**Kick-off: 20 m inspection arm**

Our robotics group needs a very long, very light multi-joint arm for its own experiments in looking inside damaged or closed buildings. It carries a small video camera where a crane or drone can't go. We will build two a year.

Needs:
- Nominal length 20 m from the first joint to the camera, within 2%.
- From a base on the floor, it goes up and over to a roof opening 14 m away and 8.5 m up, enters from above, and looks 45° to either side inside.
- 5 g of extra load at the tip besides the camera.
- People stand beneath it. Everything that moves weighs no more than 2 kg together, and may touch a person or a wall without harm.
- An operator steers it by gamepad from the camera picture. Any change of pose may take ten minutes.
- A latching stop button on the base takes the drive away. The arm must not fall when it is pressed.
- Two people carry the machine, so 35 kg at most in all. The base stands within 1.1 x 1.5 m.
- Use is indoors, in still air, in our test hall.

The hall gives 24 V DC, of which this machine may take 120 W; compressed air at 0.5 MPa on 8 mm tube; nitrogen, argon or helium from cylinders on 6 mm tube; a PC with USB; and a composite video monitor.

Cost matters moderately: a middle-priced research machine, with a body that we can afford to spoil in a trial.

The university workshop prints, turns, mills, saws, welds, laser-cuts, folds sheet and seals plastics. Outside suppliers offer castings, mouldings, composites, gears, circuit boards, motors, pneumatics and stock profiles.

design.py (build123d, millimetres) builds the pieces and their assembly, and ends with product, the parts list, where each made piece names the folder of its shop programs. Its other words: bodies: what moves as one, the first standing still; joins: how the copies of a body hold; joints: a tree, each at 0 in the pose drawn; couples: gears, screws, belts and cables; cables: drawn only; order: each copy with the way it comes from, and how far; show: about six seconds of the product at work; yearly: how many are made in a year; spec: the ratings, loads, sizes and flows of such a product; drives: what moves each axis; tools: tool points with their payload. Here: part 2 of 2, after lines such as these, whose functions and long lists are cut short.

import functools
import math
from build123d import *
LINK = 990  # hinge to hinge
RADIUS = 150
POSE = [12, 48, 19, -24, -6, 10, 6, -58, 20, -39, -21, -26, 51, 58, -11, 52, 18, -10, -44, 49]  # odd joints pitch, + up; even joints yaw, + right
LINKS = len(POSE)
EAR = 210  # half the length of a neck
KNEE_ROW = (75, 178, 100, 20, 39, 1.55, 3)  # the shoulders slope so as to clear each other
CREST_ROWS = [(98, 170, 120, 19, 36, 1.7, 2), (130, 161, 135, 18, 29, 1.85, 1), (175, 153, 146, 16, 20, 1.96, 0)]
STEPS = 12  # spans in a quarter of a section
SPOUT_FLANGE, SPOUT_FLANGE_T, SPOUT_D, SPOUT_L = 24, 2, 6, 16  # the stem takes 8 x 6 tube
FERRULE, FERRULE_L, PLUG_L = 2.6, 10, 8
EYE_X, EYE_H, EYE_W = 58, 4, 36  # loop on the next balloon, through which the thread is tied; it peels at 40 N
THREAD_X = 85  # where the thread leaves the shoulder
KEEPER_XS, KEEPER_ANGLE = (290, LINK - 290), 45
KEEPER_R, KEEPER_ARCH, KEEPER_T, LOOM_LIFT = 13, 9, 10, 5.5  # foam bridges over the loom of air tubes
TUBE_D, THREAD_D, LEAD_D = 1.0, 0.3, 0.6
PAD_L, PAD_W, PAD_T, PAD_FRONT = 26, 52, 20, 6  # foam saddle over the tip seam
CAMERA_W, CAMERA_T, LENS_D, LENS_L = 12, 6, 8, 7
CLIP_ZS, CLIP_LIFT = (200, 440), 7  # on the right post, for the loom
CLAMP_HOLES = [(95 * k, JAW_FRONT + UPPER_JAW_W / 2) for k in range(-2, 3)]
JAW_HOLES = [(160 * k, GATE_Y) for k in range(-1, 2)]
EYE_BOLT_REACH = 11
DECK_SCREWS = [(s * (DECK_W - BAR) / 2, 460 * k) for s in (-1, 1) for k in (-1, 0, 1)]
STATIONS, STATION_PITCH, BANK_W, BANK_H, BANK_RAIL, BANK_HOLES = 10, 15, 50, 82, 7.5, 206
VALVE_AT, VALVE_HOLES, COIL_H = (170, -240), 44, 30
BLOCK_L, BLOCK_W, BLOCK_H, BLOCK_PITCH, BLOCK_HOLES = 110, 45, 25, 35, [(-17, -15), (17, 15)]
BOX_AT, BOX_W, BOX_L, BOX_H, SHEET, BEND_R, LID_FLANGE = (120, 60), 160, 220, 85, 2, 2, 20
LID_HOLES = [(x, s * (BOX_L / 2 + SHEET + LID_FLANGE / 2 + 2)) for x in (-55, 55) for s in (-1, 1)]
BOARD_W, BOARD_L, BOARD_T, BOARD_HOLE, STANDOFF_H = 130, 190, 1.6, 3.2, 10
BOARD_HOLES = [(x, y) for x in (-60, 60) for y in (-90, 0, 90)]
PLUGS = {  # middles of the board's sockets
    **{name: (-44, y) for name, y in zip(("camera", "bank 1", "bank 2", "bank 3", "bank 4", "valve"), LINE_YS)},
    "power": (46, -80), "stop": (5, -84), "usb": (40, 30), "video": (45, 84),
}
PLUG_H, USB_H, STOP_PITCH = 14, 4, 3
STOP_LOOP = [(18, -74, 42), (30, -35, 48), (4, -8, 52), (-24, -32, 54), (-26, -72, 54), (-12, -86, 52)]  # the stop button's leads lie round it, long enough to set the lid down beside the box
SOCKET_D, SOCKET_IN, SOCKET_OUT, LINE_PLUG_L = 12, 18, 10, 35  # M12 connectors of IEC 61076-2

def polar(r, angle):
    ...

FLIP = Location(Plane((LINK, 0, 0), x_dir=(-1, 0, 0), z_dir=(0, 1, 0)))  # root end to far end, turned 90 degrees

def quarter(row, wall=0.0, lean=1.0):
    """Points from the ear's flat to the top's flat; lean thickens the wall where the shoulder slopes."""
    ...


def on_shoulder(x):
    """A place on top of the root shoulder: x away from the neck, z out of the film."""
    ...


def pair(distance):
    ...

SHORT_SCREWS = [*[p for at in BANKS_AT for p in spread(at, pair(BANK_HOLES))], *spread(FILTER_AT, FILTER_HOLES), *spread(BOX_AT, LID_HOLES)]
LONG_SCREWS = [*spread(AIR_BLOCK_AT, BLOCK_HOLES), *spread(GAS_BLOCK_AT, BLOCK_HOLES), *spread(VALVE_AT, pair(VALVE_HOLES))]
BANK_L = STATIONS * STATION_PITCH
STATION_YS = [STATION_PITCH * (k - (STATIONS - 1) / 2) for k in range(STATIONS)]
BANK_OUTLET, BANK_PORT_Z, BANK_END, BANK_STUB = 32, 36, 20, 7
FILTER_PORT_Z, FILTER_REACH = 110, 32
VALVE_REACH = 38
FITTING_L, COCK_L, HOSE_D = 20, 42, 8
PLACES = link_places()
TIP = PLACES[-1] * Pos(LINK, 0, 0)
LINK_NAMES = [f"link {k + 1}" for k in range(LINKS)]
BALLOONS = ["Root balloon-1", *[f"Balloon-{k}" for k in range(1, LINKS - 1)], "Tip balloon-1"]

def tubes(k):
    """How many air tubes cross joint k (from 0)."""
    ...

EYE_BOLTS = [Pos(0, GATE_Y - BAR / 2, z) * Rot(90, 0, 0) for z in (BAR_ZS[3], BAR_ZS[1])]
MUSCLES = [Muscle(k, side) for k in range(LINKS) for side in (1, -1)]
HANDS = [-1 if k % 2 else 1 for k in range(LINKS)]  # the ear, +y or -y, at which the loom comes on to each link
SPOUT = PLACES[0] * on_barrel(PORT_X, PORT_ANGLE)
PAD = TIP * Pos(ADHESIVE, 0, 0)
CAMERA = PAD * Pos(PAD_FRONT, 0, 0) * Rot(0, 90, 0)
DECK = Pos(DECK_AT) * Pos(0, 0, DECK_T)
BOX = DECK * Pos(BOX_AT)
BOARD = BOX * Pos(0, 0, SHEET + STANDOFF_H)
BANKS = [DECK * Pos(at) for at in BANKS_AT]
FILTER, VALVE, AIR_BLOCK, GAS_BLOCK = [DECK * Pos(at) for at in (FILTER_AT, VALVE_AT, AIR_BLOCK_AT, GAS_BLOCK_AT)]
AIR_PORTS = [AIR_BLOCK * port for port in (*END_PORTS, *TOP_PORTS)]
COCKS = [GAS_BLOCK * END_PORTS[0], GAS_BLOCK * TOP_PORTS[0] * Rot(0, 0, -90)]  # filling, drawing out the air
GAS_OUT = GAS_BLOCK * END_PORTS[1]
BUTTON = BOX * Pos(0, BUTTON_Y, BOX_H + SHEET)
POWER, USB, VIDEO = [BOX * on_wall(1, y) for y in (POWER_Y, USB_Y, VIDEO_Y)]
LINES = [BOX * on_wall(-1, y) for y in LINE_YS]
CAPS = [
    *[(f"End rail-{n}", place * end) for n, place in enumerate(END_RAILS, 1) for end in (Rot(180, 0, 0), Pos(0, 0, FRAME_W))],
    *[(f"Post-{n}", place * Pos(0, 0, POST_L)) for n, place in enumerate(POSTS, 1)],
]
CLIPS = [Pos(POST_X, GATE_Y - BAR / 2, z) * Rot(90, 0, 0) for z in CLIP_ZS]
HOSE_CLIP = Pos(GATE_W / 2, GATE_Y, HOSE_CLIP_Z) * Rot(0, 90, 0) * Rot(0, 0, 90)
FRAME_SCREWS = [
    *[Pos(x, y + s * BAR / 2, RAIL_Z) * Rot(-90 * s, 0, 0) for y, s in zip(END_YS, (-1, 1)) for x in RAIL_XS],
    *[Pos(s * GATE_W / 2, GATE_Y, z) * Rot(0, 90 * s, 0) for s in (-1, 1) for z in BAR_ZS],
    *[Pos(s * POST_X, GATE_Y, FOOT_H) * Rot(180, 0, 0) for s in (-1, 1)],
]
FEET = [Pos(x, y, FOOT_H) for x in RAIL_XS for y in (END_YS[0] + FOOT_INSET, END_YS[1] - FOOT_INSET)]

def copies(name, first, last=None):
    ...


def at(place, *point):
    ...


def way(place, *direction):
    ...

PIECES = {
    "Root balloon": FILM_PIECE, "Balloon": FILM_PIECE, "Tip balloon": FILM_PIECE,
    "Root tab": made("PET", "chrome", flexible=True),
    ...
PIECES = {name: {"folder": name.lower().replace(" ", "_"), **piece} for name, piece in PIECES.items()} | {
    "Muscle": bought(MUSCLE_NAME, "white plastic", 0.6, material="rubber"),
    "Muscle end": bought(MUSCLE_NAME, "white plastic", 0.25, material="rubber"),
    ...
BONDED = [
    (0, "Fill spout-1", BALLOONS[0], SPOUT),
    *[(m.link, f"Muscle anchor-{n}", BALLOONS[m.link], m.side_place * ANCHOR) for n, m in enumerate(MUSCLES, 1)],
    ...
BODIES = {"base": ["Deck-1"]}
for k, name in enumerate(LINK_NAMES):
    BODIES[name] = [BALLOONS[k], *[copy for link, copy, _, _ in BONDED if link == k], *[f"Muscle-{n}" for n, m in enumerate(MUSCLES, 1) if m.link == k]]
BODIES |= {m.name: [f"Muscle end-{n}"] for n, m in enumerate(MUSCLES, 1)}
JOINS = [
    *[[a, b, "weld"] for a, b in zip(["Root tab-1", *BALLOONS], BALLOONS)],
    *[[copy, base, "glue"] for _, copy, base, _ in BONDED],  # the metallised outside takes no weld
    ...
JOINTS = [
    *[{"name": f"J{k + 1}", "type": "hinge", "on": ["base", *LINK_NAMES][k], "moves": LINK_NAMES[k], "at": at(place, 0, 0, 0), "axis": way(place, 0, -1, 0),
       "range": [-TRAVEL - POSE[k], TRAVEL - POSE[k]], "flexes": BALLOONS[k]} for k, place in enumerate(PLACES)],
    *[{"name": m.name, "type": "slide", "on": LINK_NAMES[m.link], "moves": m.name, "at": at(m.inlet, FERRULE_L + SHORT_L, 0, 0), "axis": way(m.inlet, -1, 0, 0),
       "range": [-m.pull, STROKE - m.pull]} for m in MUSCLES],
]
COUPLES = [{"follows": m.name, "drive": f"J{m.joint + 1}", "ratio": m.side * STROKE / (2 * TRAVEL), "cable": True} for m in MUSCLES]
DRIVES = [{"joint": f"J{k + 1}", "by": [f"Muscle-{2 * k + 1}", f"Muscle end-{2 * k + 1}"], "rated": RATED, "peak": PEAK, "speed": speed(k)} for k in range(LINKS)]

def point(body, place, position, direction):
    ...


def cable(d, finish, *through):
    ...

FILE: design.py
def pull_thread(m):
    """From a muscle's plug over the shoulder and across the neck to the eye."""
    link, far = LINK_NAMES[m.link], m.side_place * FLIP
    eye_body, eye_at = (LINK_NAMES[m.joint], at(m.eye, 0, 0, EYE_H)) if m.joint else ("base", at(m.eye, 0, 0, EYE_BOLT_REACH))
    over = point(link, far * on_shoulder(THREAD_X), (0, 0, 2), (-1, 0, 0))
    last = list((Vector(eye_at) - Vector(over[1])).normalized())
    return cable(THREAD_D, "#d8b040 plastic", point(m.name, m.end, (PLUG_L, 0, 0), (1, 0, 0)), over, [eye_body, eye_at, last])


def on(body, points):
    return [(body, p) for p in points]


def run_through(d, finish, stations, start=None, end=None):
    """A smooth run through (body, point) pairs, which leaves and arrives in the given directions."""
    stations = [(b, Vector(p)) for b, p in stations]
    legs = [(q - p).normalized() for (_, p), (_, q) in zip(stations, stations[1:])]
    ways = [Vector(start or legs[0]), *[a + b for a, b in zip(legs, legs[1:])], Vector(end or legs[-1])]
    return cable(d, finish, *[[b, list(p), list(w.normalized())] for (b, p), w in zip(stations, ways)])


def run(d, finish, body, points, start=None, end=None):
    return run_through(d, finish, on(body, points), start, end)


def off_skin(row, step, lift):
    """A point that stands off the root shoulder's first quarter."""
    points = quarter(row)
    along = points[min(step + 1, STEPS)] - points[step - 1]
    return points[step] + Vector(0, along.Z, -along.Y).normalized() * lift


def on_link(k, points, hand, far=False):
    """Points of the root shoulder's first quarter, moved to link k's loom side, at its root or far end."""
    points = [Vector(LINK - p.X, p.Z, p.Y) for p in points] if far else points
    return [at(PLACES[k], p.X, hand * p.Y, p.Z) for p in points]


def bundle(count):
    return round(1.15 * TUBE_D * math.sqrt(count + 1), 1)


# The loom passes each neck just outside an ear, on the hinge line, where bending doesn't change its length
EAR_PASS = Vector(0, EAR + 12, 0)
LOOM_WAY = [EAR_PASS, off_skin(KNEE_ROW, 2, 14), off_skin(CREST_ROWS[1], 4, 10), Vector(KEEPER_XS[0], *polar(RADIUS + LOOM_LIFT, KEEPER_ANGLE))]
JUNCTION = (255, -110, 90)  # where the four banks' tubes and the camera lead come together


def loom_way(k):
    """Bodies and points from the last keeper before joint k to the last keeper after it."""
    if k:
        before = on(LINK_NAMES[k - 1], on_link(k - 1, LOOM_WAY[:0:-1], HANDS[k - 1], far=True))
    else:
        before = on("base", [JUNCTION, (235, 25, 105), *[at(clip, 0, y, CLIP_LIFT) for clip in CLIPS for y in (-40, 0, 40)]])
    return before + on(LINK_NAMES[k], on_link(k, LOOM_WAY, HANDS[k]) + on_link(k, LOOM_WAY[-1:], HANDS[k], far=True))


def loom(k):
    """The air tubes that cross joint k."""
    return run_through(bundle(tubes(k)), "white plastic", loom_way(k))


def branch(m):
    """A muscle's own tube, from the loom to its inlet: straight from the ear, or across the shoulder to the other ear."""
    k, far, hand = m.link, m.joint == 0, HANDS[m.link]
    if m.ear == hand:
        return run(TUBE_D, "white plastic", LINK_NAMES[k], [*on_link(k, [EAR_PASS], hand, far), at(m.inlet, 0, 0, 0)], end=way(m.inlet, 2, 0, -1))
    half = [off_skin(CREST_ROWS[0], step, 4) for step in (7, 11)]
    rest = [off_skin(CREST_ROWS[0], step, 4) for step in (11, 7, 4)] + [off_skin(KNEE_ROW, 1, 8)]
    points = on_link(k, [LOOM_WAY[2], *half, *[Vector(p.X, -p.Y, p.Z) for p in rest]], hand, far)
    return run(TUBE_D, "white plastic", LINK_NAMES[k], [*points, at(m.inlet, FERRULE_L / 2, hand * FERRULE / 2, 0)], end=way(m.inlet, 0, -hand, 0))


def deck(x, y, z):
    return at(DECK, x, y, z)


def plug(name, shift=0, height=PLUG_H):
    x, y = PLUGS[name]
    return at(BOARD, x + shift, y, BOARD_T + height)


def in_box(d, n, name):
    """The leads from socket n of the left wall to their plug on the board."""
    return run(d, "light grey plastic", "base", [at(LINES[n], 0, 0, -SOCKET_IN), plug(name)], RIGHT, DOWN)


def from_box(n, *points):
    """From plug n of the left wall, through points over the deck."""
    return [at(LINES[n], 0, 0, SOCKET_OUT + LINE_PLUG_L), *[deck(*p) for p in points]]


CAMERA_WAY = [*from_box(0, (-30, 165, 62), (-60, 225, 105), (-150, 242, 60), (-205, 330, 35)), JUNCTION]
BANK_CABLE_WAYS = [[(-45, 150, 80), (-35, 380, 85)], [], [], [(-45, -30, 75), (-35, -220, 80)]]
BANK_HOSE_WAYS = [[(15, -150, 150), (0, 180, 140), (-25, 260, 55)], [(5, -190, 125), (-12, -30, 105), (-30, 25, 72)], [(5, -252, 88)], []]


def camera_lead():
    """One length of three twisted enamelled wires of 0.25 mm (12 V, ground, video) from the control box, inside the loom, and over the last shoulder to the camera."""
    stations = on("base", CAMERA_WAY[:-1]) + loom_way(0)
    stations += [station for k in range(1, LINKS) for station in loom_way(k)[1:]]
    shoulder_ = on_link(LINKS - 1, [off_skin(CREST_ROWS[1], 8, 4), off_skin(KNEE_ROW, 11, 6), Vector(0, 24, 22)], HANDS[-1], far=True)
    stations += on(LINK_NAMES[-1], [*shoulder_, at(PAD, PAD_FRONT + CAMERA_T / 2, 0, CAMERA_W / 2)])
    return run_through(LEAD_D, "copper", stations, LEFT, way(TIP, *DOWN))


def bank_lines(n):
    """A bank's ten air tubes and their bundle, its 14-core cable and its air hose."""
    bank = BANKS[n]
    gather = at(bank, -BANK_W / 2 - 40 - 8 * n, BANK_L / 2 + 25, 18)
    stub, (inlet_y, socket_y) = BANK_W / 2 + BANK_STUB, [y for _, y in pair(BANK_L + BANK_END)]
    outlet = AIR_PORTS[(4, 3, 2, 0)[n]]
    along = [(gather[0], JUNCTION[1] - back, gather[2]) for back in (110, 80) if n]
    return [
        *[run(TUBE_D, "white plastic", "base", [at(bank, -stub, y, BANK_OUTLET), at(bank, -stub - 14, y + 12, BANK_OUTLET - 3), gather], LEFT, BACK) for y in STATION_YS],
        run(bundle(STATIONS), "white plastic", "base", [gather, *along, JUNCTION], BACK, (0, 1, 1)),
        in_box(3.5, n + 1, f"bank {n + 1}"),
        run(6, "dark grey plastic", "base", [*from_box(n + 1, *BANK_CABLE_WAYS[n]), at(bank, stub, socket_y, BANK_PORT_Z)], LEFT, LEFT),
        run(HOSE_D, "#3070c0 plastic", "base", [at(outlet, 0, 0, FITTING_L), *[deck(*p) for p in BANK_HOSE_WAYS[n]], at(bank, stub, inlet_y, BANK_PORT_Z)], way(outlet, *UP), LEFT),
    ]


# Supplies. Compressor, helium cylinder, 24 V unit and PC stand beside the base and are left out.
#   24 V, 4.9 A at most: power socket, J1, slow fuse F1 of 6.3 A. It feeds four banks of 1.2 A (slow fuses F2 to F5 of 2 A, J3 to J6, 14-core cables) and the 5 V and 12 V converters.
#   Switched 24 V, 0.1 A: through slow fuse F6 of 0.5 A and the stop button (J2) to the dump valve (J7).
#   A stop shuts off and vents the air, and clears all set points, so that the regulators, which keep their supply, empty the muscles. The helium stays in.
#   5 V, 0.1 A, behind a diode against the USB's 5 V: controller A1, converters U2 to U6 (40 set points, one to each regulator).
#   12 V, 35 mA, from converter U8: camera (J8, lead in the loom), whose own regulator takes up the lead's drop.
#   3 V reference U7: no set point can ask for more than 0.3 MPa.
#   Inputs: stop button on A1 pin D4; PC on the USB socket; the video signal goes from J9 to its socket.
#   Air, 0.5 MPa: filter, dump valve, port block, banks; then one 1.0 x 0.5 tube to each muscle.
#   Helium, 1.5 kPa: cock, port block with gauge and 2 kPa relief valve, hose, spout, and on through every neck.
UP, DOWN, LEFT, RIGHT, BACK, FRONT = (0, 0, 1), (0, 0, -1), (-1, 0, 0), (1, 0, 0), (0, 1, 0), (0, -1, 0)
HELIUM_WAY = [
    at(GAS_OUT, 0, 0, FITTING_L), (560, -100, 130), (440, 20, 270), (300, 80, 400),
    *[at(HOSE_CLIP, 0, y, CLIP_LIFT) for y in (-40, -10, 10, 25)],
    (255, 55, 655), (275, 0, 668), (300, -70, 620), (330, -150, 510), (325, -250, 415), (235, -305, 400),  # hangs from the gate, with slack for the first joint
]
CABLES = [
    *[pull_thread(m) for m in MUSCLES],
    *[loom(k) for k in range(LINKS - 1)],
    *[branch(m) for m in MUSCLES],
    camera_lead(),
    *[line for n in range(len(BANKS)) for line in bank_lines(n)],
    in_box(2, 0, "camera"),
    run(4, "black rubber", "base", CAMERA_WAY, LEFT, (0, 1, 0.3)),  # the lead's sheath over the deck
    in_box(2, 5, "valve"),
    run(4, "black rubber", "base", [*from_box(5, (-28, -48, 48), (10, -100, 55), (130, -205, 100)), at(VALVE, 0, 0, BLOCK_H + COIL_H)], LEFT, DOWN),
    *[run(1.8, colour, "base", [at(POWER, 0, shift, -SOCKET_IN), plug("power", shift)], LEFT, DOWN) for shift, colour in ((-2, "red plastic"), (2, "black plastic"))],
    *[run(1.8, "red plastic", "base", [plug("stop", side * STOP_PITCH / 2), *[at(BOX, x, y, z - side * STOP_PITCH / 2) for x, y, z in STOP_LOOP], at(BUTTON, 4 * side, -10, -36)], UP, BACK) for side in (-1, 1)],
    run(3, "black plastic", "base", [at(USB, 0, 0, -SOCKET_IN), plug("usb", height=USB_H)], LEFT, FRONT),
    run(2.5, "black plastic", "base", [at(VIDEO, 0, 0, -SOCKET_IN), plug("video")], LEFT, DOWN),
    run(HOSE_D, "#3070c0 plastic", "base", [at(FILTER, 1, FILTER_REACH, FILTER_PORT_Z), at(VALVE, 0, -VALVE_REACH, BLOCK_H / 2)], BACK, BACK),
    run(HOSE_D, "#3070c0 plastic", "base", [at(VALVE, 0, VALVE_REACH, BLOCK_H / 2), deck(105, -125, BLOCK_H / 2), at(AIR_PORTS[1], 0, 0, FITTING_L)], BACK, FRONT),
    run_through(HOSE_D, "black rubber", [*on("base", HELIUM_WAY), (LINK_NAMES[0], at(SPOUT, 0, 0, SPOUT_L))], BACK, way(SPOUT, *DOWN)),
]


def put(copies_, place, direction, travel):
    return {"put": copies_, "from": way(place, *direction), "travel": travel}


def each(name, places, travel, first=1):
    return [put([f"{name}-{n}"], place, (0, 0, 1), travel) for n, place in enumerate(places, first)]


# Each balloon gets its tapes and muscles before the necks are welded
def dressing(k):
    return [
        {"put": [BALLOONS[k]]},
        *[put([copy], place, UP, PAD_L if copy in ("Camera pad-1", "Camera guard-1") else 5) for link, copy, _, place in BONDED if link == k],
        *[put([f"Muscle-{n}", f"Muscle end-{n}"], m.inlet, UP, 10) for n, m in enumerate(MUSCLES, 1) if m.link == k],
    ]


WORLD = Location()
ORDER = [
    {"put": copies("Long rail", 1, 3)},
    put(["Slot nut-2", "Slot nut-5"], WORLD, FRONT, 540),
    put(["Slot nut-1", "Slot nut-4"], WORLD, FRONT, 80),
    put(["Slot nut-3", "Slot nut-6"], WORLD, BACK, 330),
    put(["End rail-1"], WORLD, FRONT, 40),
    put(["End rail-2"], WORLD, BACK, 40),
    *each("Frame screw", FRAME_SCREWS[:6], 50),
    {"group": "clamp bar", "steps": [
        {"put": ["Crossbar-3"]},
        put(["Slot nut-8"], WORLD, RIGHT, 225),
        put(["Slot nut-7"], WORLD, LEFT, 65),
        put(["Slot nut-9"], WORLD, RIGHT, 65),
        put(["Lower jaw-1"], WORLD, UP, 10),
        put(copies("Jaw screw", 1, len(JAW_HOLES)), WORLD, UP, 20),
    ]},
    {"group": "gate", "steps": [
        {"put": ["Crossbar-1", "Crossbar-2", "@clamp bar", "Crossbar-4"]},
        put(["Slot nut-10", "Slot nut-11"], WORLD, RIGHT, 225),
        put(["Post-1"], WORLD, LEFT, 40),
        put(["Post-2"], WORLD, RIGHT, 40),
        *each("Frame screw", FRAME_SCREWS[6:14], 50, 7),
    ]},
    put(["@gate"], WORLD, UP, 40),
    put(copies("Frame screw", 15, 16), WORLD, DOWN, 50),
    put(copies("Foot", 1, len(FEET)), WORLD, DOWN, 20),
    *each("Eye bolt", EYE_BOLTS, 12),
    *each("End cap", [place for _, place in CAPS], 10),
    *each("Loom clip", [*CLIPS, HOSE_CLIP], 5),
    put(["Deck-1"], WORLD, UP, 20),
    put(copies("Deck screw", 1, len(DECK_SCREWS)), WORLD, UP, 20),
    {"group": "air block", "steps": [{"put": ["Port block-1"]}, *each("Hose fitting", AIR_PORTS, 10)]},
    {"group": "helium block", "steps": [
        {"put": ["Port block-2"]},
        *each("Pressure gauge", [GAS_BLOCK], 10), *each("Relief valve", [GAS_BLOCK], 10), *each("Helium cock", COCKS, 10), *each("Hose fitting", [GAS_OUT], 10, len(AIR_PORTS) + 1),
    ]},
    put(["@air block"], WORLD, UP, 40),
    put(["@helium block"], WORLD, UP, 40),
    put([*copies("Regulator bank", 1, len(BANKS)), "Air filter-1", "Dump valve-1", "Tray-1"], WORLD, UP, 120),
    put(copies("Long screw", 1, len(LONG_SCREWS)), WORLD, UP, 35),
    put(copies("Short screw", 1, len(SHORT_SCREWS) - len(LID_HOLES)), WORLD, UP, 180),
    put(copies("Standoff", 1, len(BOARD_HOLES)), WORLD, UP, 10),
    put(["Controller board-1"], WORLD, UP, BOX_H),
    put(copies("Board screw", 1, len(BOARD_HOLES)), WORLD, UP, 10),
    put(copies("Line socket", 1, len(LINES)), WORLD, LEFT, 22),
    put(copies("Socket nut", 1, len(LINES)), WORLD, RIGHT, 22),
    put(["Power socket-1", "USB socket-1", "Video socket-1"], WORLD, RIGHT, 22),
    put(copies("Socket nut", len(LINES) + 1, len(LINES) + 3), WORLD, LEFT, 22),
    {"group": "lid", "steps": [{"put": ["Lid-1"]}, put(["Stop button-1"], WORLD, UP, 45), put(["Button nut-1"], WORLD, DOWN, 45)]},
    put(["@lid"], WORLD, UP, BOX_H + 10),
    put(copies("Short screw", len(SHORT_SCREWS) - len(LID_HOLES) + 1, len(SHORT_SCREWS)), WORLD, UP, 12),
    put(copies("Line plug", 1, len(LINES)), WORLD, LEFT, 10),
    *[{"group": name, "steps": dressing(k)} for k, name in enumerate(LINK_NAMES)],
    {"group": "arm", "steps": [{"put": ["Root tab-1"]}, *[put([f"@{name}"], place, RIGHT, 30) for name, place in zip(LINK_NAMES, PLACES)]]},
    put(["@arm"], WORLD, UP, 10),
    put(["Upper jaw-1"], WORLD, UP, 20),
    put(copies("Clamp screw", 1, len(CLAMP_HOLES)), WORLD, UP, 20),
]


def posture(angles, seconds):
    return {"move": {f"J{k + 1}": angle - POSE[k] for k, angle in enumerate(angles)}, "seconds": seconds}


ARCH = [45, 0, 7, 0, 6, 0, -4, 0, -4, 0, -8, 0, -14, 0, -24, 0, -32, 0, -37, 0]
LOOK_LEFT = [*ARCH[:17], -20, -30, -45]
LOOK_RIGHT = [*ARCH[:17], 20, -30, 45]
ARM_GRAMS = 1200
BASE_GRAMS = 26500
product = {
    "name": "20 m, with balloon body",
    "yearly": 2,
    "pieces": PIECES,
    "bodies": BODIES,
    "joins": JOINS,
    "joints": JOINTS,
    "couples": COUPLES,
    "drives": DRIVES,
    "tools": [{"on": "Camera-1", "at": at(CAMERA, 0, 0, CAMERA_T + LENS_L), "payload_kg": 0.005}],  # one trim strip comes off the tip link for it
    "cables": CABLES,
    "order": ORDER,
    "show": [posture(ARCH, 2.5), posture(LOOK_LEFT, 0.7), posture(LOOK_RIGHT, 1), posture(POSE, 2.5)],
    "spec": {"grams": ARM_GRAMS + BASE_GRAMS, "volts": 24, "watts": 120, "loads": [{"in": "Port block-1", "bar": 5}, {"in": "Balloon-1", "bar": 0.02}]},
}
